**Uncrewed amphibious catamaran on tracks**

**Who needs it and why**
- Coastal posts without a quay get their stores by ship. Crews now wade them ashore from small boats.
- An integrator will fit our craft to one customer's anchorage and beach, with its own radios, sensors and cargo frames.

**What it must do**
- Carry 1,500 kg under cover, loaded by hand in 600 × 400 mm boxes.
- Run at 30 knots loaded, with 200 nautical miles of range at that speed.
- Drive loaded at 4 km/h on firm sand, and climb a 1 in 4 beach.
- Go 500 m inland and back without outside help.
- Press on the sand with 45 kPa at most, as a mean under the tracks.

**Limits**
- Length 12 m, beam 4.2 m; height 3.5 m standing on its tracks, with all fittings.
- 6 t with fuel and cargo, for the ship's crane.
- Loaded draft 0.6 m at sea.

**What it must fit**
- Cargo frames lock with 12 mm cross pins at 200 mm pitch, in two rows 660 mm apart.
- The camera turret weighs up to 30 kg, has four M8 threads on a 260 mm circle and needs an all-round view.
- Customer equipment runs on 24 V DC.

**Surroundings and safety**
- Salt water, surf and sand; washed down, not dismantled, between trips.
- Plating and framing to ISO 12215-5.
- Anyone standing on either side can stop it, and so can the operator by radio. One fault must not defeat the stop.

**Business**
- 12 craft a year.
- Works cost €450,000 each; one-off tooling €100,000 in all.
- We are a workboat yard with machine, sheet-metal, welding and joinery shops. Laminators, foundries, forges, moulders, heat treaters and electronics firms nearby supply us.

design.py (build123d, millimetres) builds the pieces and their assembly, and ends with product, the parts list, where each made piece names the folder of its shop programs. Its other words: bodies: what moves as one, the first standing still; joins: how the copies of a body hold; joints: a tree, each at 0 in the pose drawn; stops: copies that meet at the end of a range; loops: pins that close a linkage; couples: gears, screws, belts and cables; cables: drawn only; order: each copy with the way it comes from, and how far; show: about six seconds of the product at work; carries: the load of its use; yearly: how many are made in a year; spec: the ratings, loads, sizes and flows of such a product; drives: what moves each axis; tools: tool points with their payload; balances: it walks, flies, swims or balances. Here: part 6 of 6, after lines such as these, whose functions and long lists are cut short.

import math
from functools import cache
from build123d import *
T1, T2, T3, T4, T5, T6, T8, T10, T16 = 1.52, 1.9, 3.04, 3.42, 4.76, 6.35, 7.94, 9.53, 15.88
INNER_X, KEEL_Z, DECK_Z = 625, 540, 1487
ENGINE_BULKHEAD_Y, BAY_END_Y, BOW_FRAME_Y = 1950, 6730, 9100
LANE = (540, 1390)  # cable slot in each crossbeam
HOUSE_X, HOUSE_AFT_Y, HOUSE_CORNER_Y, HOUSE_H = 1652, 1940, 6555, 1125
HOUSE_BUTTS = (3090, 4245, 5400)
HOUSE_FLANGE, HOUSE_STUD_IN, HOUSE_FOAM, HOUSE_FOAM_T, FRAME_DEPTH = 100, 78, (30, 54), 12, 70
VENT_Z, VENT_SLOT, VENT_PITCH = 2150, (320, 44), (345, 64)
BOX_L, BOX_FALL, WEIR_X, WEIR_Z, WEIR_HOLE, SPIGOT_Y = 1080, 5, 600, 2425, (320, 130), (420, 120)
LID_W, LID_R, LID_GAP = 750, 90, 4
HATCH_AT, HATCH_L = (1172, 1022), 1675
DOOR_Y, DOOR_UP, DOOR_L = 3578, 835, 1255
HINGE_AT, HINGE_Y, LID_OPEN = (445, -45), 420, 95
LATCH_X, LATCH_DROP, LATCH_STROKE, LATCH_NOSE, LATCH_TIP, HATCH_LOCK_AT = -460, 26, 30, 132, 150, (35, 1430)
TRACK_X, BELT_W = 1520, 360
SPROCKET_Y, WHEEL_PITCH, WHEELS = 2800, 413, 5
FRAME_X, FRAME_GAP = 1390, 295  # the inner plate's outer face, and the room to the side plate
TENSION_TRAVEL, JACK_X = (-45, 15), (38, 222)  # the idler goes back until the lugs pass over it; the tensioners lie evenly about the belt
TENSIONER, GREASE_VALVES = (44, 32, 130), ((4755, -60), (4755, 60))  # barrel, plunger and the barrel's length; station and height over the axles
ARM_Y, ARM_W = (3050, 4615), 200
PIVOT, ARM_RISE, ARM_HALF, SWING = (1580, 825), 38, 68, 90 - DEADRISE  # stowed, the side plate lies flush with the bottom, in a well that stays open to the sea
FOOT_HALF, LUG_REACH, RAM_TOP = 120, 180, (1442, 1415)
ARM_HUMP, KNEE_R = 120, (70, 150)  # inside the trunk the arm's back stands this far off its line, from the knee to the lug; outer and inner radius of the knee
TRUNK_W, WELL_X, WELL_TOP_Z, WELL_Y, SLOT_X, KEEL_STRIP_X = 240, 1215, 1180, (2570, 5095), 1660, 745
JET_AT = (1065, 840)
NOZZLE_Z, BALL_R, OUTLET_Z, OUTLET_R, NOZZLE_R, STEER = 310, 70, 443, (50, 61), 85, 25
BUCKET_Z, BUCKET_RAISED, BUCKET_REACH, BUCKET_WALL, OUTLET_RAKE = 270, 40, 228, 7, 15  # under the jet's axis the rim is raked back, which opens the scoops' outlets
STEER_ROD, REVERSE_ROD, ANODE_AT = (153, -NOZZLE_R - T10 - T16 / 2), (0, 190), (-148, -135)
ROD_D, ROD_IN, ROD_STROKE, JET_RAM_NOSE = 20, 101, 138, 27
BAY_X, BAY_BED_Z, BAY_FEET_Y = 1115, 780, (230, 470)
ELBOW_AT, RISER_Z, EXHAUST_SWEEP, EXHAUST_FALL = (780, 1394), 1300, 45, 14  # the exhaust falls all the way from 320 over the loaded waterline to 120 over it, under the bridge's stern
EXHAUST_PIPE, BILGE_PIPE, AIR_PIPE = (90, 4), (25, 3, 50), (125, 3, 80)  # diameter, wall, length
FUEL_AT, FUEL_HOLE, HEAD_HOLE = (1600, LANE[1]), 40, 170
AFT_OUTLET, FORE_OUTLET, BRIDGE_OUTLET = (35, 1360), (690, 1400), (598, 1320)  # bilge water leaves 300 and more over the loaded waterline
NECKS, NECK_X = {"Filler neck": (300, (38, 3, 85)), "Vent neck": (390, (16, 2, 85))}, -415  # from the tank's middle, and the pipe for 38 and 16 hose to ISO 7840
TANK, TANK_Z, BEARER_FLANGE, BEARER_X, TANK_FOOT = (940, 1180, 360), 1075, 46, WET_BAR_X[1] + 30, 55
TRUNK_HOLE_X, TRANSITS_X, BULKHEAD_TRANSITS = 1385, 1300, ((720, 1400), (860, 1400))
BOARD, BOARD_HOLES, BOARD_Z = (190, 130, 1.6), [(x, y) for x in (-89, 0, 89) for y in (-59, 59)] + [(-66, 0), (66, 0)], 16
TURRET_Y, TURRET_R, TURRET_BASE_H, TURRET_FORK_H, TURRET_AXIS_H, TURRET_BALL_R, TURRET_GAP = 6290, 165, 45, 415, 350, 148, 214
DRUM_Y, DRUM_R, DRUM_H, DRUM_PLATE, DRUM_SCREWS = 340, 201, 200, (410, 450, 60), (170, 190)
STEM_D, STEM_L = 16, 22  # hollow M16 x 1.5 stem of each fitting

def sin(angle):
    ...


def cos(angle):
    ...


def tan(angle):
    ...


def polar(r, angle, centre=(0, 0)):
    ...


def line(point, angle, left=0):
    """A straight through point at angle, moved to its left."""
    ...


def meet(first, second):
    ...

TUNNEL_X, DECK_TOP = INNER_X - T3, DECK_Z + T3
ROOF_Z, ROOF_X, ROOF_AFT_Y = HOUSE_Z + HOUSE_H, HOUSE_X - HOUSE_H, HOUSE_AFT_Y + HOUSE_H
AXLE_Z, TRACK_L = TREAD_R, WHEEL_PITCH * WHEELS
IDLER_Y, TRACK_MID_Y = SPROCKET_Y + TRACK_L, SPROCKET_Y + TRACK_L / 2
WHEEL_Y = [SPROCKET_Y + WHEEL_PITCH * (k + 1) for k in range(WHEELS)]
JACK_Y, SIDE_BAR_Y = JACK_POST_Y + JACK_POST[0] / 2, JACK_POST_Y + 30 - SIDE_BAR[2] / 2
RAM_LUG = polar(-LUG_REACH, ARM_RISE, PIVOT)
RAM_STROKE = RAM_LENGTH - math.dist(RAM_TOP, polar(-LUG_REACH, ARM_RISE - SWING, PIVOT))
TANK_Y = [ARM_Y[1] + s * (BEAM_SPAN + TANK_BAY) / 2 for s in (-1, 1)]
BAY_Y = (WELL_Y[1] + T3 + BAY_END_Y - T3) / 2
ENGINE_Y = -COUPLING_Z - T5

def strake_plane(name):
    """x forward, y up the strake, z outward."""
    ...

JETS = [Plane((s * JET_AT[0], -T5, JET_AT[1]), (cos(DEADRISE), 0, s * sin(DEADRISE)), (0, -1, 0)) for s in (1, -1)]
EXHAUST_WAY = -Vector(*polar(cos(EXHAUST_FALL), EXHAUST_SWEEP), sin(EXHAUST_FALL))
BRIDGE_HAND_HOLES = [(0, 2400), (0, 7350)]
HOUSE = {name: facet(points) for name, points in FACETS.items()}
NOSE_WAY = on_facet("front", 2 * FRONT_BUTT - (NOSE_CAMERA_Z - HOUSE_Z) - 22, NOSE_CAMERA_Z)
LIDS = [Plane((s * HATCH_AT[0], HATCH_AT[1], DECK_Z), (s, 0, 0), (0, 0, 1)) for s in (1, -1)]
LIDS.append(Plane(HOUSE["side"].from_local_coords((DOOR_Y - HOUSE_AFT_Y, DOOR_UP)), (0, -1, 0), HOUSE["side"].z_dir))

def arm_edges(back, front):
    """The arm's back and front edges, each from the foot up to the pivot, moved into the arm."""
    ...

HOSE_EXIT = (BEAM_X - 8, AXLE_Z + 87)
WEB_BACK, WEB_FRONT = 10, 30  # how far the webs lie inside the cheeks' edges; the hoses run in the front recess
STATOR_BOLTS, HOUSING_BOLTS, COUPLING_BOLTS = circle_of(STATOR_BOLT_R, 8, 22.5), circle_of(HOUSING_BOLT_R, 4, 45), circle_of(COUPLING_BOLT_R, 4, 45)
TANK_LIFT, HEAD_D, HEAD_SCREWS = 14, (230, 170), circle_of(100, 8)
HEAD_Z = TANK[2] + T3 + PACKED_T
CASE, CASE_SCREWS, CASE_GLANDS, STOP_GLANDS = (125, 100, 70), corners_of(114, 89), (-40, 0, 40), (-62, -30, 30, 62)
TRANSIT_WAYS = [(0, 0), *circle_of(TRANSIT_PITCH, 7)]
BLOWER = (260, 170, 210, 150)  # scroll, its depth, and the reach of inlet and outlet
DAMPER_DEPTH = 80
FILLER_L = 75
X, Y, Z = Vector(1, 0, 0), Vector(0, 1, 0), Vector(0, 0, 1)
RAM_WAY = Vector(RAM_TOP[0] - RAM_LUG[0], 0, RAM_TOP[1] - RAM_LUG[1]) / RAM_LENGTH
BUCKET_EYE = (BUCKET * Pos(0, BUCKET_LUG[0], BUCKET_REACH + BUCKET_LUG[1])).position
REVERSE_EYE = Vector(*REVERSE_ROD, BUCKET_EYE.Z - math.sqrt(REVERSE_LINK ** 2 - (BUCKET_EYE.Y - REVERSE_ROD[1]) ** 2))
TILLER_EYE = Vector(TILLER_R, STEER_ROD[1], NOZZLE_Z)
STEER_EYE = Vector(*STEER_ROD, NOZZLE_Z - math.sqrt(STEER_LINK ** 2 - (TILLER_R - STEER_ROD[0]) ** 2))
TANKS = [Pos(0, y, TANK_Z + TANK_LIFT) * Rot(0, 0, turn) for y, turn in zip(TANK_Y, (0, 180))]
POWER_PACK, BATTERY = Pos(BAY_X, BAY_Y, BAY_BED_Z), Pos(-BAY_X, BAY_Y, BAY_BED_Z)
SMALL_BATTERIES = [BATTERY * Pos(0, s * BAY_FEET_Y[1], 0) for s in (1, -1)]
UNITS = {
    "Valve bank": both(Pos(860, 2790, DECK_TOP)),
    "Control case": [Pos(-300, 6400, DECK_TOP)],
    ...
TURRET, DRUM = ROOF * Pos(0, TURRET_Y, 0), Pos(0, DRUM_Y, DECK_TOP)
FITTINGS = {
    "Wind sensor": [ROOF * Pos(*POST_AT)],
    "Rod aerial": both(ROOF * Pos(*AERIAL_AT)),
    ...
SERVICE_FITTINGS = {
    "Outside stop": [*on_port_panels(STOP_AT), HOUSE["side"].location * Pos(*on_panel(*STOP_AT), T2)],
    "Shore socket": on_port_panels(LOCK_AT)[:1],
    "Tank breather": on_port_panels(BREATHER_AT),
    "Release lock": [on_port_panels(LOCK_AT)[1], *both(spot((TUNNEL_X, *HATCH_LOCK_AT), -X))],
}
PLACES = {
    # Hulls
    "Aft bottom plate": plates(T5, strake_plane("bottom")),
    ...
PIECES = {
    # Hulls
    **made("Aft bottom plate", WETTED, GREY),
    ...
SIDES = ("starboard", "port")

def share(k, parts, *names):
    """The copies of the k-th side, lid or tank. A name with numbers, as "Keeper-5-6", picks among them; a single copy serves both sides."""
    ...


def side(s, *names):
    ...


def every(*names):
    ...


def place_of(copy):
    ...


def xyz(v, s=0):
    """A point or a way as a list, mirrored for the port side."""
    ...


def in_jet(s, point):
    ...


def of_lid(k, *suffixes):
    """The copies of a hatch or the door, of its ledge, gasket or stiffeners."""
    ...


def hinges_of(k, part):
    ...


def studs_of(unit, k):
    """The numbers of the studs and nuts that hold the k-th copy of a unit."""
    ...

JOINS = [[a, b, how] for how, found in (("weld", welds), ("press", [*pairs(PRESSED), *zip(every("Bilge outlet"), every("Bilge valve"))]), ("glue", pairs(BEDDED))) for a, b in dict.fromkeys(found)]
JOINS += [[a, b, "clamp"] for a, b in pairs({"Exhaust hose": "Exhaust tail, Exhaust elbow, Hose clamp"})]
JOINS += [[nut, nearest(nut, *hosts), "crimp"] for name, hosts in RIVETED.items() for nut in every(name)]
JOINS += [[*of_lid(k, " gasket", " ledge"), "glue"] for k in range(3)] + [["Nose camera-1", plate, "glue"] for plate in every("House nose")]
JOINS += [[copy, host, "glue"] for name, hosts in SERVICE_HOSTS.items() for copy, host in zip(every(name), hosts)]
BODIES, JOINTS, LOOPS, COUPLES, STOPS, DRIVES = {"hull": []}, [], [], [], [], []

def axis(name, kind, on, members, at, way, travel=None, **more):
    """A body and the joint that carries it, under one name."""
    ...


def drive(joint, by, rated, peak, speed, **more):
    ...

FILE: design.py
for s, word in enumerate(SIDES):
    # Leg: two 70 rams, fed at 160 bar, on a lever of 134 at least; the rod side lifts the track. The piston side holds the craft, on valves set to 210 bar:
    # 22.8 kN m, more than a track's grip can put on it. The legs are swung afloat; the controller refuses it aground
    leg, sprocket = f"{word} swing", f"{word} sprocket"
    axis(leg, "hinge", "hull", side(s, "Arm cheek", "Arm back", "Arm front", "Pivot tube", "Pivot bush", "Lug pin", "Keeper-5-6", "Keeper bolt-9-10-11-12", "Track beam",
                                    "Inner plate", "Motor pad", "Gusset", "Jack post", "Post dowel", "Tensioner barrel", "Tensioner plunger", "Tensioner screw", "Grease valve",
                                    "Thrust shim", "Hull anode-2", "Track side plate", "Side bar", "Idler guide", "Axle", "Idler axle", "Axle bolt", "Idler washer",
                                    "Wheel bearing inner", "Middle spacer", "Outer spacer", "Idler nut", "Track motor", "Motor screw", "Belt"),
         xyz((PIVOT[0], TRACK_MID_Y, PIVOT[1]), s), Y * (1 - 2 * s), (0, SWING))
    for k, (end, y) in enumerate(zip(("aft", "fore"), ARM_Y), 1):
        ram, rod, lug = f"{word} {end} ram", f"{word} {end} rod", xyz((RAM_LUG[0], y, RAM_LUG[1]), s)
        axis(ram, "hinge", "hull", side(s, f"Ram barrel-{k}"), xyz((RAM_TOP[0], y, RAM_TOP[1]), s), Y)
        axis(rod, "slide", ram, side(s, f"Ram rod-{k}"), lug, xyz(RAM_WAY, s), (0, RAM_STROKE))
        LOOPS.append({"between": [rod, leg], "at": lug, "axis": xyz(Y)})
        drive(leg, side(s, f"Ram barrel-{k}", f"Ram rod-{k}"), 6000, 8200, 6, brake=True)  # load-holding valves are the brake

    # Track: 18 cm3 through 30:1 gives 1,900 N m at 250 bar, and 85 rpm (5 km/h) on 50 l/min; the 14 kW of the pack give one or the other
    axis(sprocket, "hinge", leg, side(s, "Track hub", "Sprocket inner disc", "Sprocket outer disc", "Sprocket bar", "Sprocket screw"), xyz((TRACK_X, SPROCKET_Y, AXLE_Z), s), -X)
    drive(sprocket, side(s, "Track motor", "Track hub"), 1800, 1900, 510, brake=True)
    for k, y in enumerate(WHEEL_Y, 1):  # they run inside the belt's cords, and so turn 14 % faster than the sprocket
        wheel = f"{word} wheel {k}"
        axis(wheel, "hinge", leg, side(s, f"Wheel-{k}", f"Wheel bearing outer-{2 * k - 1}-{2 * k}", f"Wheel seal-{2 * k - 1}-{2 * k}"), xyz((TRACK_X, y, AXLE_Z), s), -X)
        COUPLES.append({"follows": wheel, "drive": sprocket, "between": side(s, f"Wheel-{k}", "Sprocket inner disc" if k % 2 else "Sprocket outer disc"), "belt": side(s, "Belt")[0]})

    # Waterjet: direct drive through the clutch; each 32/20 cylinder, relieved at 70 bar on the piston side and 120 on the rod side, gives 5.6 kN either way
    jet, impeller, nozzle, bucket = JETS[s], f"{word} impeller", f"{word} nozzle", f"{word} bucket"
    axis(impeller, "hinge", "hull", side(s, "Jet shaft", "Shaft key", "Shaft sleeve", "Shaft spacer", "Shaft washer", "Shaft screw", "Impeller", "Coupling", "Coupling bolt",
                                         "Thrust bearing inner", "Water seal", "Engine output"), jet.origin, jet.z_dir)
    drive(impeller, side(s, "Engine", "Engine output"), 460, 520, 22800)
    axis(nozzle, "hinge", "hull", side(s, "Nozzle", "Nozzle ear", "Tiller ear", "Tiller", "Tiller bolt", "Jet bush", "Link bush-1"), in_jet(s, (0, 0, NOZZLE_Z)), jet.y_dir, (-STEER, STEER))
    axis(bucket, "hinge", "hull", side(s, "Bucket", "Bucket bush", "Link bush-2"), in_jet(s, (0, 0, BUCKET_Z)), jet.x_dir, (0, BUCKET_RAISED))
    for k, (job, moved, eye, far_eye, pin, torque) in enumerate((("steering", nozzle, STEER_EYE, TILLER_EYE, jet.y_dir, 750), ("reverse", bucket, REVERSE_EYE, BUCKET_EYE, jet.x_dir, 1000)), 1):
        rod, link = f"{word} {job} rod", f"{word} {job} link"
        axis(rod, "slide", "hull", side(s, f"Jet rod-{k}", f"Rod end-{k}"), in_jet(s, eye), jet.z_dir, (ROD_IN - eye.Z, ROD_IN + ROD_STROKE - eye.Z))
        axis(link, "hinge", rod, side(s, f"{job.title()} link", f"Rod end ball-{k}", f"Link sleeve-{k}", f"Link screw-{2 * k - 1}-{2 * k}", f"Link nut-{2 * k - 1}-{2 * k}"), in_jet(s, eye), pin)
        LOOPS.append({"between": [link, moved], "at": in_jet(s, far_eye), "axis": xyz(pin)})
        drive(moved, side(s, f"Jet cylinder-{k}", f"Jet rod-{k}"), torque, torque, 20)

axis("pan", "hinge", "hull", every("Turret fork"), TURRET.position, Z)
axis("tilt", "hinge", "pan", every("Turret ball"), TURRET.position + Z * TURRET_AXIS_H, X, (-30, 90))
drive("pan", every("Turret base", "Turret fork"), 8, 20, 60)
drive("tilt", every("Turret fork", "Turret ball"), 5, 12, 60)

# A lid's two latches are drawn by the controller, or without power by its key lock; the hinges' springs then raise it far enough for a hand, and their friction holds it
for k, (word, frame) in enumerate(zip(("starboard hatch", "port hatch", "door"), LIDS)):
    latches, fork, neck = [f"{word} latch {n}" for n in (1, 2)], hinges_of(k, "fork")[0], hinges_of(k, "neck")[0]
    for latch, case, bolt in zip(latches, share(k, 3, "Latch case"), share(k, 3, "Latch bolt")):
        axis(latch, "slide", "hull", [bolt], place_of(bolt).origin, -frame.x_dir, (0, LATCH_STROKE))
        drive(latch, [case, bolt], 200, 300, 20)
    axis(word, "hinge", "hull", of_lid(k, "", " stiffener") + share(k, 3, "Lid rail", "Hinge pad", "Hinge washer", "Hinge screw") + hinges_of(k, "neck"),
         frame.from_local_coords((HINGE_AT[0], 0, HINGE_AT[1])), frame.y_dir, (0, LID_OPEN),
         after=dict.fromkeys(latches, LATCH_STROKE), holds_by=[fork, neck])
    STOPS += [{"joint": word, "at": 0, "between": of_lid(k, "", " gasket")}, {"joint": word, "at": LID_OPEN, "between": [neck, *of_lid(k, " ledge")]}]

# ---------------------------------------------------------------- Order of assembly


def put(copies, way=Z, s=0, travel=1500):
    return [{"put": copies, "from": xyz(Vector(way).normalized(), s), "travel": travel}]


def lay(s, way, names):
    """Each of the names in turn on one side, all from the same way."""
    return [step for name in names.split(", ") for step in put(side(s, name), way, s)]


def lay_both(way, names):
    return lay(0, way, names) + lay(1, way, names)


def axially(copies, travel=40):
    """Screws, pins and rings, each along its own axis; those that come the same way share a step."""
    steps = {}
    for copy in copies:
        steps.setdefault(tuple(xyz(place_of(copy).z_dir)), []).append(copy)
    return [step for way, members in steps.items() for step in put(members, way, travel=travel)]


def led(copies, *moves, s=0):
    """Along several straight moves, given from the piece's place outward."""
    return [{"put": copies, "path": [xyz(move, s) for move in moves]}]


def brought(s, copies, travel, *stations):
    """Through a hatch or the door: each copy backs off along its own axis, then goes by the stations, in which None keeps a coordinate."""
    steps = []
    for copy in copies:
        place = place_of(copy)
        route = [xyz(place.origin, s), xyz(place.origin + place.z_dir * travel, s)]
        for station in stations:
            route.append([old if new is None else new for old, new in zip(route[-1], station)])
        steps += led([copy], *(Vector(b) - Vector(a) for a, b in zip(route, route[1:]) if a != b), s=s)
    return steps


UP_AND_OUT = (None, None, DECK_Z + 600)
BY_HATCH = [(None, None, 1150), (HATCH_AT[0], 500, None), UP_AND_OUT]
BY_BAY = [(None, None, 1150), (BAY_X, BAY_Y, None), UP_AND_OUT]
BY_AIR_WAY = [(1250, None, None), UP_AND_OUT]


def aside(name, steps, way=Z, s=0):
    return [{"group": name, "steps": steps}, *put(["@" + name], way, s)]


def hung(k):
    """What is welded under a deck or inside the deckhouse for a lid."""
    inward = -LIDS[k].z_dir
    return [*put(of_lid(k, " rim"), inward), *put(of_lid(k, " ledge"), inward), *put(hinges_of(k, "fork") + hinges_of(k, "neck"), inward),
            *put([f"Unit stud-{n}" for latch in (2 * k, 2 * k + 1) for n in studs_of("Latch case", latch)], inward)]


def hull_shell(s):
    jet = JETS[s]
    return [
        *lay(s, X, "Engine room wall, Inner wall-1, Inner wall-2, Fore wall, Stem wall, Engine bulkhead, Bulkhead, Bay bulkhead, Bow bulkhead, Trunk wall, Ring frame, Collision bulkhead, Bow frame"),
        *led(side(s, "Bilge outlet-2"), Y * 40, Z * 400), *lay(s, X, "Wall rib, Hull anode-1"),
        *lay(s, X, "First bow floor, Second bow floor, Third bow floor, Fourth bow floor, Fifth bow floor, Sixth bow floor, Short well wall, Long well wall, Bilge outlet-1"), *axially(side(s, "Pin boss"), 130),
        *lay(s, -EXHAUST_WAY, "Exhaust outlet, Exhaust tail"),
        *lay(s, -Z, "Keel bar, Aft bottom plate, Middle bottom plate, Keel strip, Fore bottom plate, Shoulder bottom starboard"), *axially(side(s, "Drain plug-1-2-3-4-5")),
        *lay(s, Y - Z, "Bow bottom starboard"), *lay(s, -Y, "Transom, Jet pad"),
        *(step for name in ("Intake lip", "Intake roof", "Intake side", "Intake port side", "Shaft tube", "Intake rib", "Bearing seat") for step in put(side(s, name), jet.y_dir)),
        *put(side(s, "Grille bar"), -jet.y_dir), *axially(side(s, "Port ring")),
        *(step for copy, lift in zip(side(s, "Upper fairing", "Lower fairing"), (10, -10) * 2) for step in led([copy], place_of(copy).z_dir * lift, jet.from_local_coords((0, 0, -40)) - place_of(copy).origin, Y * -300)),
        *lay(s, Z, "Exit cheek, Stringer, Engine stringer, Well rib, Well bar, Engine rib, Bay rib, Inner engine bed, Outer engine bed, Inner bay bed, Outer bay bed, Chine rib"),
        *lay(s, strake_plane("bottom").z_dir, "Exit ramp"), *lay(s, Z, "Exit stringer, End bar"),
        *put(side(s, "Engine nut")), *led(side(s, "Air duct-1"), Y * -150, Z * 400), *led(side(s, "Manhole", "Drain plug-6"), Y * -40, Z * 1000),
        *lay(s, X, "Side plate-1, Side plate-2, Side plate-3, Shoulder lower starboard, Shoulder upper starboard"), *lay(s, X + Y, "Bow lower starboard, Bow upper starboard"),
        *led(side(s, "Strake rib"), X * -280 + Z * 100, Z * 1000, s=s),
        *brought(s, [f"Unit stud-{n}" for n in studs_of("Bilge pump", 2 * s)], 40, (None, ELBOW_AT[0], None), UP_AND_OUT),
        *axially([f"Unit stud-{n}" for unit, k in (("Bilge pump", 2 * s + 1), ("Strainer", s), ("Extinguisher", s), ("Blower", s), ("Fire damper", s)) for n in studs_of(unit, k)]),
        *aside(f"{SIDES[s]} aft deck", put(side(s, "Aft deck")) + hung(s)), *lay(s, Z, "Aft well deck, Fore well deck, Bay deck, Bow deck"),
    ]


def mounted(unit, k, s=0, travel=300, stations=()):
    """A unit goes down on its studs, and their nuts follow."""
    steps = brought(s, [f"{unit}-{k + 1}", *(f"Unit nut-{n}" for n in studs_of(unit, k))], travel, *stations)
    steps[0]["put"] += [f"Latch bolt-{k + 1}"] * (unit == "Latch case")
    return steps


def waterjet(s):
    word, jet = SIDES[s], JETS[s]
    aft, fore, out = jet.z_dir, -jet.z_dir, (0, 0, 1200)
    housing = [*put(side(s, "Bearing housing")), *lay(s, aft, "Seal seat"), *lay(s, fore, "Oil seal"), *put(side(s, "Thrust bearing inner", "Thrust bearing outer"), fore), *axially(side(s, "Oil plug"))]
    shaft = [*lay(s, aft, "Jet shaft, Shaft sleeve-1, Shaft spacer"), *lay(s, fore, "Water seal"), *put(side(s, "Shaft key-1"), jet.x_dir), *lay(s, aft, "Impeller, Shaft sleeve-2, Shaft washer-1, Shaft screw-1")]
    nozzle = [*put(side(s, "Nozzle")), *put(side(s, "Nozzle ear"), jet.y_dir), *put(side(s, "Tiller ear"), -jet.y_dir), *put(side(s, "Tiller"), -jet.y_dir),
              *axially(side(s, "Tiller bolt", "Jet bush", "Link bush-1"))]
    bucket = [*put(side(s, "Bucket")), *axially(side(s, "Bucket bush", "Link bush-2"))]
    return [
        *brought(s, side(s, "Port gasket", "Port cover", "Cover screw"), 60, *BY_HATCH),
        {"group": f"{word} thrust bearing", "steps": housing}, *led([f"@{word} thrust bearing"], Y * 50, out),
        {"group": f"{word} bearing cap", "steps": lay(s, fore, "Bearing cap, Cap seal")}, *led([f"@{word} bearing cap"], Y * 50, out), *axially(side(s, "Housing screw"), 120),
        *aside(f"{word} shaft", shaft, aft), *led(side(s, "Shaft key-2"), jet.x_dir * 6, Y * 100, out), *led(side(s, "Coupling"), Y * 100, out), *led(side(s, "Shaft washer-2"), Y * 50, out),
        *brought(s, side(s, "Shaft screw-2"), 50, UP_AND_OUT),
        *aside(f"{word} impeller housing", put(side(s, "Impeller housing")) + put(side(s, "Wear ring"), aft), aft), *axially(side(s, "Jet bolt")), *lay(s, aft, "Anode, Anode screw"),
        *aside(f"{word} stator", put(side(s, "Stator")) + put(side(s, "Tail bearing"), fore), aft), *axially(side(s, "Stator screw")),
        *(step for k in (1, 2) for step in led(side(s, f"Jet cylinder-{k}", f"Jet rod-{k}"), Y * 460, jet.y_dir * 300, out) + put(side(s, f"Rod end-{k}", f"Rod end ball-{k}"), aft)),
        *aside(f"{word} nozzle", nozzle, aft), *axially(side(s, "Pivot screw")), *aside(f"{word} bucket", bucket, aft), *axially(side(s, "Bucket screw")),
        *axially(side(s, "Link sleeve"), 20), *(step for copy, way in zip(side(s, "Steering link", "Reverse link"), (1, -1) * 2) for step in put([copy], place_of(copy).z_dir * way, travel=20)),
        *axially(side(s, "Link screw"), 50), *axially(side(s, "Link nut"), 20),
    ]


def engine_room(s):
    steps = [*mounted("Bilge pump", 2 * s, s, 40, [(None, None, 1020), *BY_HATCH[1:]]), *mounted("Strainer", s, s, 260, BY_HATCH), *mounted("Extinguisher", s, s, 350, [UP_AND_OUT]),
             *brought(s, side(s, "Cable transit-3-4"), 330, (900, None, None), UP_AND_OUT), *brought(s, side(s, "Fuel grommet"), 280, UP_AND_OUT),
             *put(side(s, "Bilge valve-1"), -X, s, 60), *led(side(s, "Bilge valve-2"), Y * -60, X * 200, Z * -1000, s=s), *axially([f"Release lock-{s + 2}"]),
             *brought(s, [every("Stem nut")[s - 2]], 40, (HATCH_AT[0], 500, None), UP_AND_OUT), *brought(s, side(s, "Blower"), 90, *BY_AIR_WAY),
             *brought(s, [f"Unit nut-{n}" for n in studs_of("Blower", s)], 300, *BY_AIR_WAY), *mounted("Fire damper", s, s, 200, [UP_AND_OUT])]
    steps += led(side(s, "Engine", "Engine output"), Y * 25, Z * 100, X * 80, Z * 1000, s=s)
    steps += brought(s, side(s, "Engine bolt"), 40, (None, None, 1400), (HATCH_AT[0], None, None), UP_AND_OUT)
    for bolt, (u, v) in zip(side(s, "Coupling bolt"), COUPLING_BOLTS):
        steps += led([bolt], Y * -32, (JETS[s].x_dir * u + JETS[s].y_dir * v) * 2, Z * 1000)
    hose = [*lay(s, Z, "Exhaust hose"), *lay(s, -EXHAUST_WAY, "Hose clamp-3, Hose clamp-1"), *lay(s, EXHAUST_WAY, "Hose clamp-4, Hose clamp-2")]
    steps += [*led(side(s, "Exhaust flap"), EXHAUST_WAY * -300, Z * 600, s=s), {"group": f"{SIDES[s]} exhaust hose", "steps": hose}, *led([f"@{SIDES[s]} exhaust hose"], EXHAUST_WAY * -320, Z * 600, s=s),
              *led(side(s, "Exhaust elbow"), EXHAUST_WAY * -100, Z * 600, s=s), *put(side(s, "Elbow screw"))]
    return steps + [step for k in (2 * s, 2 * s + 1) for step in mounted("Latch case", k, s, 40, [(HATCH_AT[0], None, None), UP_AND_OUT])]


def leg_unit(s):
    word = SIDES[s]
    frame = [*lay(s, Z, "Track beam"), *lay(s, -X, "Arm cheek-2-3"), *lay(s, -Y, "Arm back-1, Arm front-1, Pivot tube-1, Arm cheek-1"), *lay(s, Y, "Arm back-2, Arm front-2, Pivot tube-2, Arm cheek-4")]
    frame += [*lay(s, X, "Gusset-5-6, Inner plate, Jack post, Post dowel"), *lay(s, -X, "Motor pad, Gusset-1-2-3-4, Grease valve"),
              *axially(side(s, "Pivot bush"), 50), *axially(side(s, "Thrust shim"))]
    sprocket = [*lay(s, X, "Sprocket inner disc, Sprocket bar, Sprocket outer disc")]
    frame += [*put(side(s, "Track motor", "Track hub"), X, s), *axially(side(s, "Motor screw")), *aside(f"{word} sprocket", sprocket, X, s), *axially(side(s, "Sprocket screw")),
              *lay(s, X, "Idler axle")]
    for k in range(WHEELS, 0, -1):
        near, far = (side(s, f"Wheel bearing inner-{n}", f"Wheel bearing outer-{n}") for n in (2 * k - 1, 2 * k))
        wheel = [*lay(s, X, f"Wheel-{k}"), *put(near, -X, s), *lay(s, X, f"Middle spacer-{k}"), *put(far, X, s), *lay(s, -X, f"Wheel seal-{2 * k - 1}"), *lay(s, X, f"Wheel seal-{2 * k}")]
        frame += aside(f"{word} wheel {k}", wheel, X, s)
        if k == WHEELS:
            frame += [*lay(s, X, "Idler nut"), *lay(s, -X, f"Idler washer, Axle bolt-{WHEELS}"), *put(side(s, "Tensioner barrel-1", "Tensioner plunger-1"), -Z),
                      *put(side(s, "Tensioner barrel-2", "Tensioner plunger-2"), -Z), *axially(side(s, "Tensioner screw"), 80), *lay(s, X, "Axle")]
    frame += [*lay(s, X, "Outer spacer"), {"put": side(s, "Belt"), "in_place": "wound"},  # the endless belt is lifted over the wheels with the idler run right back
              *aside(f"{word} side plate", lay(s, -X, "Track side plate, Side bar, Idler guide, Hull anode-2"), X, s), *lay(s, -X, "Axle bolt-1-2-3-4")]
    for k in (1, 2):
        frame += put(side(s, f"Ram barrel-{k}", f"Ram rod-{k}"), (cos(ARM_RISE + 30), 0, sin(ARM_RISE + 30)), s)  # its eye passes between the pivot tube and the back web's tips
    frame += [*axially(side(s, "Lug pin"), 230), *(step for copy in side(s, "Keeper-5-6") for step in put([copy], place_of(copy).y_dir, travel=60)), *axially(side(s, "Keeper bolt-9-10-11-12"))]
    steps = [step for seal in side(s, "Pin seal") for step in led([seal], place_of(seal).z_dir * -TRUNK_W / 2, Z * -DECK_Z)] + aside(f"{word} leg", frame, -Z)
    for k in range(1, 5):
        pin, keeper = side(s, f"Hull pin-{k}", f"Keeper-{k}")
        place = place_of(pin)
        to_hole = [xyz(place.z_dir * 360), xyz(X * (TRUNK_HOLE_X - abs(place.origin.X)), s), xyz(Z * 800)]
        steps += [*led([pin], *to_hole), *led([keeper], place.y_dir * 10, *to_hole)]
    return steps + brought(s, side(s, "Keeper bolt-1-2-3-4-5-6-7-8"), 250, (TRUNK_HOLE_X, None, None), UP_AND_OUT)


def tank(k):
    shell = [*put(side(k, "Tank tub")), *put(side(k, "Tank baffle")), *put(side(k, "Tank end")), *aside(f"tank top {k + 1}", put(side(k, "Tank ring")) + put(side(k, "Tank top"))),
             *put(side(k, *NECKS)), *put(side(k, "Head gasket")), *put(side(k, "Tank head")), *put(side(k, "Head screw"))]
    return [*aside(f"tank {k + 1}", shell), *put(side(k, "Tank screw")), *aside(f"floor {k + 1}", lay(k, Z, "Cargo floor, Cargo rail, Sender grommet")), *put(side(k, "Floor screw"))]


def deckhouse():
    steps = [*lay_both(Z, "Stern flange, Aft side flange, Fore side flange, Nose flange, House frame"), *lay(0, Z, "Aft roof, Fore roof, House stern"),
             *lay_both(Z, "House stern wing, House aft side, House door side, House side, House fore side, House cheek, House nose")]
    door = steps.index(*put(["House door side-1"])) + 1
    steps[door:door] = hung(2)
    steps += aside("inlet box", put(every("Inlet box")) + put(side(0, "Box end")), -Z)
    steps += aside("outlet box", put(every("Outlet box")) + put(side(1, "Box end")) + put(["Air duct-2", "Air duct-4"], X), -Z)
    steps += [*axially(every("Fuel filler"), 100), *mounted("Latch case", 4), *mounted("Latch case", 5), *put(every("Turret base", "Turret fork", "Turret ball")), *axially(every("Turret screw"))]
    steps += [*axially(every(*FITTINGS, *SERVICE_FITTINGS)[:-2]), *axially(every("Stem nut")[:-2]), *put(every("Nose camera"))]  # the last two locks are the hatches'
    return steps + lay_both(-Z, "Stern gasket, Aft side gasket, Fore side gasket, Nose gasket")


def by_door(copy):
    return [(0, min(max(place_of(copy).origin.Y, 2900), 6100), 2200), (0, DOOR_Y, LIDS[2].origin.Z), (2 * HOUSE_X, None, None)]


def lid(k):
    out, drawn = LIDS[k].z_dir, dict.fromkeys(share(k, 3, "Latch bolt"), xyz(LIDS[k].x_dir * -LATCH_STROKE))
    steps = put(of_lid(k, "")) + put(of_lid(k, " stiffener"), -out) + put(share(k, 3, "Lid rail"), -out) + put(share(k, 3, "Hinge pad"), -out)
    opened = {copy: xyz(out * LID_W) for step in steps for copy in step["put"]}
    way_in = [xyz(move) for move in (out * -30, LIDS[k].x_dir * -150, out * 300)]
    return [*put(of_lid(k, " gasket"), out), {"group": f"lid {k + 1}", "steps": steps}, {"put": [f"@lid {k + 1}"], "from": xyz(out), "travel": 200, "aside": drawn},
            *({"put": share(k, 3, name), "path": way_in, "aside": opened} for name in ("Hinge washer", "Hinge screw"))]


DECK_UNITS = [(unit, k) for unit in ("Valve bank", "Control case", "Computer case", "Power box", "Stop button", "Bay cover") for k in range(len(UNITS[unit]))] + [("Bilge pump", 4)]
ORDER = [
    *lay_both(Z, "Wet deck-1, Wet deck-2, Fore wet deck, Aft wet bar, Middle wet bar, Short wet bar, Tank wet bar, Fore wet bar"), *put(every("Crossbeam", "Light beam", "Stern beam")), *put(every("Tank bearer")),
    *lay(0, -Y, "Bridge stern, Bilge outlet-5, Bilge valve-5"), *hull_shell(0), *hull_shell(1),
    *lay(0, Z, "Bridge ramp, Ramp bar, Aft bridge deck, Middle bridge deck, Fore bridge deck, Tread plate"), *put(every("House stud")), *put([f"Unit stud-{n}" for unit, k in DECK_UNITS for n in studs_of(unit, k)]),
    *put(every("Bay nut", "Tank nut", "Floor nut", "Plate nut")),
    *(step for s in (0, 1) for step in (*waterjet(s), *engine_room(s), *leg_unit(s), *lay(s, Z, "Cable transit-1-2, Trunk hatch, Pocket hatch"), *mounted("Bilge pump", 2 * s + 1, s, 40, BY_BAY), *tank(s))),
    *put(every("Power pack", "Traction battery", "Service battery")), *put(every("Bay screw")), *(step for unit, k in DECK_UNITS for step in mounted(unit, k, travel=600)),
    *(step for name in ("Drive controller", "Board screw", "Control lid", "Lid screw") for step in put(every(name))),
    *aside("terminal", [*put(every("Drum")), *put(every("Drum plate"), -Z), *axially(every("Drum screw"))]), *put(every("Plate screw")),
    *aside("deckhouse", deckhouse()), *(step for copy in every("House washer", "House nut") for step in brought(0, [copy], 18, *by_door(copy))), *lid(0), *lid(1), *lid(2),
]

# ---------------------------------------------------------------- Cables and hoses

CABLES = []
HOSE, BILGE, POWER, SIGNAL = "black rubber", "#d9d9d4 plastic", "#b0301c plastic", "#3a3d42 plastic"
LOW, MID, HIGH, LOFT = DECK_TOP + 14, DECK_TOP + 40, DECK_TOP + 190, ROOF_Z - FRAME_DEPTH - 45  # runs on the deck, hoses over them, over the valve banks and under the roof

def cable(d, finish, *corners, s=0):
    """A run by its corners, each rounded to four diameters, an air hose's to three; a body's name before corners puts them on that body."""
    body, route = "hull", []
    for corner in corners:
        if isinstance(corner, str):
            body = corner
        else:
            route.append((body, Vector(xyz(corner, s))))
    ways = [(b - a).normalized() for (_, a), (_, b) in zip(route, route[1:])]
    through = [[route[0][0], xyz(route[0][1]), xyz(ways[0])]]
    for (body, corner), before, after in zip(route[1:], ways, ways[1:]):
        reach = (3 if d == AIR_PIPE[0] else 4) * d * tan(before.get_angle(after) / 2)
        through += [[body, xyz(corner - before * reach), xyz(before)], [body, xyz(corner + after * reach), xyz(after)]]
    CABLES.append({"d": d, "finish": finish, "through": [*through, [route[-1][0], xyz(route[-1][1]), xyz(ways[-1])]]})


def on_unit(name, *point, k=0):
    return (PLACES[name][k] * Pos(*point)).position


def from_valves(port, x, y, z):
    """Up out of a valve bank's port, and over to x, y; square to the trunk."""
    start = on_unit("Valve bank", 40 * (port % 3 - 1), 50 * (port // 3) - 125, 110)
    return start, (start.X, start.Y, z), *[(start.X, y, z)] * (y > WELL_Y[0]), (x, y, z)


def lane_at(lane, y):
    """The cables lie four abreast along a side deck's inner edge."""
    return 648 + 21 * (lane % 4), y, LOW + 18 * (lane // 4)


def along_deck(lane, y):
    """From the power box down one of the side deck's lanes, to station y."""
    start = on_unit("Power box", 215, 24 * lane - 130, 40 + 20 * (lane % 2))
    return start, (lane_at(lane, y)[0], start.Y, start.Z), lane_at(lane, 6560), lane_at(lane, y)


def out_of_bay(start, x, y, z):
    """From a unit's top, under the bay's cover and up inboard of it."""
    return start, (start.X, start.Y, 1290), (x, y, 1355), (x, y, z)


def from_pack(port, x, z):
    """From the power pack to the starboard side deck, ready to run aft."""
    return out_of_bay((POWER_PACK * Pos(36 * port - 90, 120, 400)).position, x, 5480, z)


def through_bulkhead(transit, way):
    """Down the aft hand hole and into the engine room."""
    (x, z), (u, v) = BULKHEAD_TRANSITS[transit], TRANSIT_WAYS[way]
    return x + u, 2300 - 2 * v, z + v


for s, word in enumerate(SIDES):
    # Each ram: two hoses and its stroke sensor; the fore ram's lie low, past the door
    for k, (end, y) in enumerate(zip(("aft", "fore"), ARM_Y)):
        for n, (way, d, finish, drop) in enumerate(((2, 12, HOSE, 135), (7, 12, HOSE, 135), (1, 6, SIGNAL, 95))):
            x, v, port = TRANSITS_X + TRANSIT_WAYS[way][0], y + TRANSIT_WAYS[way][1], on_unit("Valve bank", 6 + 16 * n, 160, MID - DECK_TOP)
            start = (port, (port.X, 4100, MID), (port.X, v, MID + 30), (x, v, MID + 30)) if k else from_valves(9 + n, x, v, HIGH - 26 + 6 * n)
            cable(d, finish, *start, f"{word} {end} ram", (x, v, RAM_TOP[1] - drop), (RAM_TOP[0] - 75, v, RAM_TOP[1] - drop), s=s)

    # Track motor: two hoses, the case drain, the speed pickup and the brake's release hose loop round the pivot, and go down the aft arm's recess
    for n, (way, d, finish, lane, (u, w)) in enumerate(((3, 18, HOSE, 56, (12, -6)), (6, 18, HOSE, -56, (-12, -6)), (4, 10, HOSE, 76, (-7, 13)), (0, 6, SIGNAL, -76, (7, 14)), (5, 8, HOSE, -86, (19, 10)))):
        x, v, y = TRANSITS_X + TRANSIT_WAYS[way][0], ARM_Y[0] + TRANSIT_WAYS[way][1], ARM_Y[0] + lane
        recess = arm_edges(0, WEB_FRONT - 14)[1]
        foot_x, foot_z = meet(recess[0], line((0, HOSE_EXIT[1] + w), 0))
        knee = [polar(KNEE_R[1] + WEB_FRONT - 12, angle, meet(*arm_edges(0, -KNEE_R[1])[1])) for angle in (140, 164, 188)]
        (ax, az), (bx, bz), inner = polar(112, ARM_RISE - 45, PIVOT), polar(112, ARM_RISE - 135, PIVOT), ARM_Y[0] + 20 + 15 * n
        if d == 10:  # the case drain has its own way to the reservoir
            start = [*(xyz(p, s) for p in (*from_pack(4 + s, 822 - 52 * s, LOW), (822 - 52 * s, 3190, LOW), (822 - 52 * s, 3110, MID + 60))), (x - 150, 3110, MID + 60), (x, v, MID + 60)]
        else:
            start = from_valves((6, 7, None, 12, 8)[n], x, v, HIGH + 8 + 10 * n)
        cable(d, finish, *start, (x, v, 1330), (1380, y, 1210), (1790, y, 1190), f"{word} swing", (ax, y, az), (bx, y, bz),
              *((kx, inner, kz) for kx, kz in knee), (foot_x, inner, foot_z), (HOSE_EXIT[0] + u, ARM_Y[0] - 50, foot_z), (HOSE_EXIT[0] + u, ARM_Y[0] - 135, foot_z),
              (HOSE_EXIT[0] + 10 + u, SPROCKET_Y + 32, AXLE_Z + 54), s=s)

    # Grease from the two valves on the inner plate to the tensioners
    for x, (y, z) in zip(JACK_X, GREASE_VALVES):
        port = (FRAME_X + x, JACK_Y + 34, AXLE_Z + math.copysign(TENSIONER[0] / 2, z))
        inboard = [(FRAME_X + u, port[1], AXLE_Z + z) for u in JACK_X[::-1] if u <= x]
        cable(6, HOSE, f"{word} swing", port, *inboard, (FRAME_X + JACK_X[0], y, AXLE_Z + z), (FRAME_X + 6, y, AXLE_Z + z), s=s)

    # Steering and reverse cylinders: two hoses and a stroke sensor each
    for n, (d, finish, z) in enumerate(((10, HOSE, -40), (10, HOSE, -190), (6, SIGNAL, -120)) * 2):
        (u, v), (x, y, level) = (STEER_ROD, REVERSE_ROD)[n // 3], through_bulkhead(0, n + 1)
        above, port = (xyz(in_jet(s, (u, height, z)), s) for height in (440 - 40 * (n // 3), v + 22))
        cable(d, finish, *from_valves(n, x, y, HIGH - 30 + 6 * n), (x, y, level), (x, above[1] + 120, level), above, port, s=s)

    # Engine: starter and alternator leads, and its loom; the aft bilge pump; the hatch's latches
    for lane, (way, d, finish, ends) in enumerate(((4, 16, POWER, (-70, 250)), (0, 16, HOSE, (0, 250)), (1, 12, SIGNAL, (70, 250)), (5, 6, SIGNAL, None), (3, 6, SIGNAL, None))):
        x, y, level = through_bulkhead(1, way)
        run = [*along_deck(lane, 2560), (x, y, LOW + 60), (x, y, level)]
        if ends:
            u, z = JET_AT[0] + ends[0] - 40, JET_AT[1] + ends[1]
            run += [(x, ENGINE_BULKHEAD_Y - 100, level), (u, ENGINE_Y + 1140, z), (u, ENGINE_Y + 1040, z)]
        elif way == 5:
            pump = on_unit("Bilge pump", 20, -22, 140)
            run += [(x, 1800, level), (790, 1650, 1330), (790, ELBOW_AT[0], 1330), (790, ELBOW_AT[0], 1100), (790, pump.Y, 900), pump]
        else:
            run += [(x, 1800, level), (HATCH_AT[0] + LATCH_X + 30, 1700, DECK_Z - 22), (HATCH_AT[0] + LATCH_X + 30, HATCH_AT[1] + HINGE_Y + 26, DECK_Z - 22)]
        cable(d, finish, *run, s=s)
    lock, x = on_unit("Release lock", 0, 0, -STEM_L, k=1), HATCH_AT[0] + LATCH_X - 30
    cable(5, HOSE, lock, (x, lock.Y, lock.Z), (x, 300, DECK_Z - 22), (x, HATCH_AT[1] - HINGE_Y - 26, DECK_Z - 22), s=s)

    # Fire: the extinguisher's discharge switch, and the damper's solenoid
    (x, y, level), switch, plug = through_bulkhead(1, 6), on_unit("Extinguisher", 195, 0, 66), on_unit("Fire damper", 125, 110, DAMPER_DEPTH)
    cable(6, SIGNAL, *along_deck(10, 2560), (x, y, LOW + 60), (x, y, level), (x, 1800, level), (switch.X, 1700, switch.Z), switch, s=s)
    cable(6, SIGNAL, *along_deck(11, 2480), (plug.X, 2150, LOW + 36), (plug.X, 2150, plug.Z), plug, s=s)

    # The fore bilge pump's lead, and both pumps' hoses
    cable(6, SIGNAL, *along_deck(5, 5520), (770, 5385, LOW), (770, 5385, 900), on_unit("Bilge pump", 20, -22, 140, k=1), s=s)
    for k, way in enumerate((((800, 250, AFT_OUTLET[1]), (800, *AFT_OUTLET)), ((FORE_OUTLET[0], 5260, FORE_OUTLET[1]),))):
        cable(22, BILGE, on_unit("Bilge pump", 0, 0, 165, k=k), on_unit("Bilge pump", 0, 0, 220, k=k), *way, on_unit("Bilge outlet", 0, 0, BILGE_PIPE[2], k=k), s=s)

    # Blower: its lead, and the hot air's hoses from the engine room to the outlet box
    plug, outlet, spigot = on_unit("Blower", 0, BLOWER[0] / 2, 120), on_unit("Blower", BLOWER[3], 0, BLOWER[1] / 2), on_unit("Air duct", 0, 0, AIR_PIPE[2], k=2 * s + 1)
    cable(8, POWER, *along_deck(6, 2520), (1150, plug.Y, LOW + 18), (1150, plug.Y, plug.Z), plug, s=s)
    cable(AIR_PIPE[0], HOSE, on_unit("Air duct", 0, 0, AIR_PIPE[2]), on_unit("Blower", 0, 0, BLOWER[2]), s=s)
    way = ((-100, 2950, 2250), (-100, spigot.Y, WEIR_Z)) if s else ((650, 2850, 2150), (100, spigot.Y, WEIR_Z))
    cable(AIR_PIPE[0], HOSE, xyz(outlet, s), xyz(outlet + Z * (270 if s else 220), s), *way, spigot)

    # Fuel feed and return, one tank to each engine; cooling water
    for n, x in enumerate((40, -40)):
        y, lane, z = TANK_Y[s] + (40 * s - 20), LANE[0] - 10, LANE[1] + 14 * n - 7
        start = (x, y - 12 + 24 * s, TANK_Z + TANK_LIFT + HEAD_Z + 14)
        turn = start[1] + (2 * s - 1) * (110 + 20 * n)
        cable(12, HOSE, start, (x, turn, start[2]), (lane + 14 * n, turn, start[2]), (lane + 14 * n, turn - 250, z), (lane + 14 * n, FUEL_AT[0], z), (800, FUEL_AT[0], z),
              (860, FUEL_AT[0], 1170 + 30 * n), (JET_AT[0] - 125, FUEL_AT[0], 1170 + 30 * n), s=s)
    spigot = on_unit("Strainer", 85, 0, 190)
    cable(32, HOSE, spigot, (spigot.X, 750, spigot.Z), (spigot.X, 1250, 1010), (JET_AT[0] + 155, 1250, 1010), s=s)

    # Pressure and return between the power pack and the valve bank; the port pair crosses aft of the cargo floor
    for n in (0, 1):
        end = on_unit("Valve bank", 26 * n - 48, 160, MID - DECK_TOP + 40 * s)
        x, y = end.X - 52 * s, 3075 - 30 * n
        cable(22, HOSE, *from_pack(2 * s + n, x, MID), *[(x, 3215, MID), (x, y, end.Z), (-end.X, y, end.Z)] * s, xyz(end, s))

# The bridge's bilge pump: its lead, and its hose aft through the beams
plug = on_unit("Bilge pump", 20, -22, 140, k=4)
cable(6, SIGNAL, *along_deck(7, 2800), (plug.X, plug.Y, LOW + 30), plug)
cable(22, BILGE, on_unit("Bilge pump", 0, 0, 165, k=4), on_unit("Bilge pump", 0, 0, 270, k=4), (320, 2100, 1270), (320, 400, 1270), (BRIDGE_OUTLET[0], 230, BRIDGE_OUTLET[1]),
      on_unit("Bilge outlet", 0, 0, BILGE_PIPE[2], k=4))

# Each tank's filler and breather hoses fall all the way from the port side of the deckhouse
for k in (0, 1):
    for neck, fitting, tail in (("Filler neck", "Fuel filler", FILLER_L), ("Vent neck", "Tank breather", STEM_L)):
        d, _, length = NECKS[neck][1]
        cable(d + 8, HOSE, *(on_unit(fitting, 0, 0, -tail - run, k=1 - k) for run in (0, 120)), *(on_unit(neck, 0, 0, length + run, k=k) for run in (170, 0)))

# Batteries: 48 V to the power pack and the charger, 24 V to the power box
for n, (x, finish) in enumerate(((180, POWER), (-180, HOSE))):
    post, inverter = (BATTERY * Pos(x, 0, 320)).position, (POWER_PACK * Pos(-130 + 100 * n, -200, 340)).position
    cable(20, finish, *out_of_bay(post, -800, 6170 + 30 * n, LOW + 130), *out_of_bay(inverter, 800, 6170 + 30 * n, LOW + 130)[::-1])
    for k, battery in enumerate(SMALL_BATTERIES):
        post, stud = (battery * Pos(x, 0, 250)).position, on_unit("Power box", -190 + 30 * (2 * k + n), -160, 150)
        lane = -825 + 20 * (2 * k + n)
        cable(16, finish, *out_of_bay(post, lane, 6300, stud.Z), (lane, 6660 - 20 * (2 * k + n), stud.Z), (stud.X, 6660 - 20 * (2 * k + n), stud.Z), stud)
plug, charger = (BATTERY * Pos(0, 180, 300)).position, on_unit("Power box", -60, -160, 110)
cable(12, POWER, *out_of_bay(plug, -800, 6400, charger.Z), (-700, 6570, charger.Z), (charger.X, 6570, charger.Z), charger)
inverter, plug = (POWER_PACK * Pos(-80, -330, 340)).position, on_unit("Power box", 180, -160, 150)
cable(8, SIGNAL, *out_of_bay(inverter, 800, 6400, plug.Z), (700, 6660, plug.Z), (plug.X, 6660, plug.Z), plug)


def from_board(end, gland, x):
    """From a terminal of the drive controller out through its gland, to x."""
    y = UNITS["Control case"][0].position.Y + CASE_GLANDS[gland]
    return on_unit("Control case", end * 80, CASE_GLANDS[gland], BOARD_Z + 14), on_unit("Control case", end * 108, CASE_GLANDS[gland], 45), (x, y, DECK_TOP + 45)


cable(8, POWER, *from_board(1, 2, -100), on_unit("Power box", -100, -160, 45))
cable(10, SIGNAL, *from_board(1, 1, -20), on_unit("Power box", -20, -160, 45))
cable(6, SIGNAL, *from_board(1, 0, -100), on_unit("Computer case", -170, -36, 45))
cable(8, POWER, on_unit("Computer case", -120, 140, 45), on_unit("Power box", -120 + 300, -160, 45))
valve, button = on_unit("Valve bank", -95, 142, 60), on_unit("Stop button", -36, 0, 35)
cable(8, SIGNAL, *from_board(-1, 2, -lane_at(8, 0)[0]), *(xyz(p, 1) for p in (lane_at(8, 3150), (valve.X, 3010, valve.Z), valve)))
cable(8, SIGNAL, *from_board(-1, 1, -540), (-540, 6150, LOW + 10), lane_at(8, 6150), lane_at(8, 3150), (valve.X, 3010, valve.Z), valve)


def from_stop_terminal(gland, y):
    """From one of the controller's four stop terminals out through its own gland, aft to y."""
    outside = on_unit("Control case", STOP_GLANDS[gland], -84, 45)
    return on_unit("Control case", STOP_GLANDS[gland], -56, BOARD_Z + 14), outside, (outside.X, y, outside.Z)


# Stop: a four-core cable to each port button, to the button inside the door and on to the one outside to starboard, and to the remote stop receiver, and six cores to the power box; the shore socket
fore_stop, aft_stop, side_stop, socket, lock = ([on_unit(name, 0, 0, -STEM_L - run, k=k) for run in (0, 50)] for name, k in (("Outside stop", 0), ("Outside stop", 1), ("Outside stop", 2), ("Shore socket", 0), ("Release lock", 0)))
cable(6, SIGNAL, *from_stop_terminal(0, 6250), (-600, 6250, MID + 60), (fore_stop[1].X, 6250, MID + 60), *fore_stop[::-1])
cable(6, SIGNAL, *from_stop_terminal(1, 6230), (-600, 6230, MID + 60), (aft_stop[1].X + 40, 6230, MID + 60), *aft_stop[::-1])
cable(6, SIGNAL, *from_stop_terminal(2, 6120), (590, 6120, LOW), (590, button.Y, LOW + 70), (1000, button.Y, LOW + 80), (1050, button.Y, button.Z), button)
cable(6, SIGNAL, on_unit("Stop button", 36, 0, 35), (1200, button.Y, button.Z), (1200, side_stop[1].Y, MID + 60), *side_stop[::-1])
receiver = on_unit("Computer case", -170, -100, 45)
cable(6, SIGNAL, *from_stop_terminal(3, 6230), (40, 6230, receiver.Z), (40, receiver.Y, receiver.Z), receiver)
contactors = on_unit("Power box", -215, 0, 80)
cable(8, SIGNAL, *from_board(-1, 0, -490), (-490, 6440, contactors.Z), (-490, contactors.Y, contactors.Z), contactors)
cable(10, POWER, *socket, (-1400, HOUSE_BUTTS[2], MID + 30), (-1400, 6600, MID + 30), on_unit("Power box", -500, 60, 120), on_unit("Power box", -215, 60, 120))

# The door's latches: their lead, and the release cable from its lock; on each lid both go on from one latch to the other
lead, pull = ([on_unit("Latch case", x, y * reach, 22, k=k) for reach in (100, 26)] for x, y, k in ((30, -1, 4), (-30, 1, 5)))
cable(6, SIGNAL, on_unit("Power box", 215, 60, 120), (590, 6960, DECK_TOP + 120), (1050, 6300, HIGH), (1050, lead[0].Y, HIGH), *lead)
cable(5, HOSE, *lock, (-500, pull[0].Y, VENT_Z), (-450, pull[0].Y, LOFT), (500, pull[0].Y, LOFT), *pull)
for k in range(3):
    for d, finish, x in ((6, SIGNAL, 30), (5, HOSE, -30)):
        cable(d, finish, on_unit("Latch case", x, 26, 22, k=2 * k), on_unit("Latch case", x, -26, 22, k=2 * k + 1))

# Each tank's level sender and shut-off valve
for k, tank_at in enumerate(TANKS):
    sender, hole = (tank_at * Pos(0, 75, HEAD_Z + 15)).position, on_unit("Sender grommet", 0, 0, 0, k=k)
    turn = hole.Y + 100 * (2 * k - 1)
    cable(6, SIGNAL, sender, (0, turn, sender.Z - 4), (hole.X * 0.93, turn, sender.Z - 4), (hole.X, hole.Y, sender.Z - 40), (hole.X, hole.Y, LOW + 25),
          (hole.X + 30 - 15 * k, 6900, LOW + 25), on_unit("Power box", 215, 100 + 20 * k, 40))

# Turret, aerials, cameras, weather station and terminal to the computer
stems = [(TURRET * Pos(0, 0, -25), 12), *((place * Pos(0, 0, -STEM_L), 6) for frames in FITTINGS.values() for place in frames), (HOUSE["front"].location * Pos(*NOSE_WAY, T2), 6),
         (FITTINGS["Blade aerial"][0] * Pos(5, 0, -STEM_L), 3)]  # the last is the GNSS lead
for n, (place, d) in enumerate(stems):
    start, socket = Plane(place), on_unit("Computer case", -120 + 30 * n, -140, 90)
    clear = start.origin - start.z_dir * 70
    loft = [(socket.X - 150, clear.Y + 250, LOFT), (socket.X - 150, 6020, LOFT)] if clear.Y < HOUSE_BUTTS[2] else []
    cable(d, SIGNAL, start.origin, clear, *loft, (socket.X, 6180, LOFT - 250), (socket.X, 6180, socket.Z), socket)
socket = on_unit("Computer case", 170, -60, 60)
cable(10, SIGNAL, (0, DRUM_Y, DECK_TOP + T8 - 22), (0, DRUM_Y, 1330), (0, BRIDGE_HAND_HOLES[0][1], 1330), (0, BRIDGE_HAND_HOLES[0][1], LOW + 30), lane_at(9, 2900), lane_at(9, socket.Y), socket)


def pair(**moves):
    return {f"{word} {name}": value for word in SIDES for name, value in moves.items()}


product = {
    "name": "Amphibious tracked catamaran drone",
    "yearly": 12,
    "pieces": PIECES,
    "bodies": BODIES,
    "joins": JOINS,
    "joints": JOINTS,
    "stops": STOPS,
    "loops": LOOPS,
    "couples": COUPLES,
    "drives": DRIVES,
    "balances": True,  # it swims; ashore it stands on its tracks without power
    "carries": [{"on": every("Cargo rail"), "newtons": 14700}],
    "tools": [{"on": "Cargo floor-1", "at": [0, TRACK_MID_Y, DECK_TOP], "payload_kg": 1500}],
    # 24 V rail: two 110 A alternators and two 100 Ah batteries, through the isolators and fuses of the power box
    #   engine starters and alternators: 50 mm2 pair each; engine controls and clutches: 12 mm loom each, on CAN by the power box's hub
    #   two blowers, 10 A each, two fuel valves and two fire dampers, 0.5 A each: 8 and 6 mm cables from the engines' run relays
    #   five bilge pumps, 2.5 A each, with their own float switches: 6 mm cables from unswitched fuses; shore socket, 30 A: 10 mm cable
    #   computer, 4 A, and through it turret (5 A), cameras, weather station, aerials and terminal (2.5 A): one cable each
    #   drive controller, 15 A fuse: its six outputs switch three pairs of latches (1 A a pair), two clutches (1.5 A each)
    #   and the 48 V contactor, through the 10 mm cable and the power box's terminals; CAN to the hub and the tank senders go the same way
    #   valve banks: 8 mm cable each, 2 A and CAN; they read the rams', jet cylinders' and track motors' sensors, and release the track brakes by an 8 mm hose
    # 48 V rail: 200 Ah battery, 350 A, charged at 2 kW from 24 V; 400 A fuse; 95 mm2 pair to the power pack's inverter (325 A), 8 mm cable for its CAN from the hub
    # Stop, in two channels: each of the four buttons and the remote stop receiver has two break contacts. The outer button to starboard lies in series with the one inside the door;
    #   each of the others has its own cable and its own terminal on the controller, whose copper
    #   links them in series: one chain ahead of the coils of the power box's two force-guided 40 A contactors, one behind them. No program lies in that path.
    #   The contactors' poles, in series, feed clutches, valves, the 48 V contactor and the engines' run relays (9 A); without them engines and pump stop, the fuel is shut off,
    #   the track brakes set and the rams lock. The controller reads both chains and the mirror contacts, and gives no new start unless all have opened.
    # Fire: each extinguisher's discharge switch lies in the coil circuit of its engine's run relay. Engine, fuel valve and blower drop out, the damper and the blower's flap
    #   shut the room, and the relay's spare contact tells the controller.
    "cables": CABLES,
    "order": ORDER,
    "show": [
        {"move": {**pair(sprocket=720), "pan": 60, "tilt": 25}, "seconds": 1.6},
        {"move": {**pair(swing=SWING, impeller=360), "pan": -60}, "seconds": 1.8},
        {"move": {**pair(nozzle=STEER, impeller=1080), "tilt": -15}, "seconds": 0.8},
        {"move": {**pair(nozzle=-STEER, impeller=1800), "pan": 0}, "seconds": 0.9},
        {"move": {**pair(nozzle=0, bucket=BUCKET_RAISED, impeller=2520), "tilt": 0}, "seconds": 0.9},
        {"move": pair(swing=0, bucket=0), "seconds": 1.5},
    ],
    "spec": {"size": [10500, None, None], "grams": 2800000, "volts": 24,
             "hot": dict.fromkeys(every("Exhaust outlet", "Exhaust tail"), 70),  # the exhausts are wet: cooling water is mixed in at the elbow
             "flows": [{"of": "water", "bar": 6, "bore": 30, "in": in_jet(s, (0, -100, -420)), "out": in_jet(s, (0, 0, OUTLET_Z - 10))} for s in (0, 1)]},
}
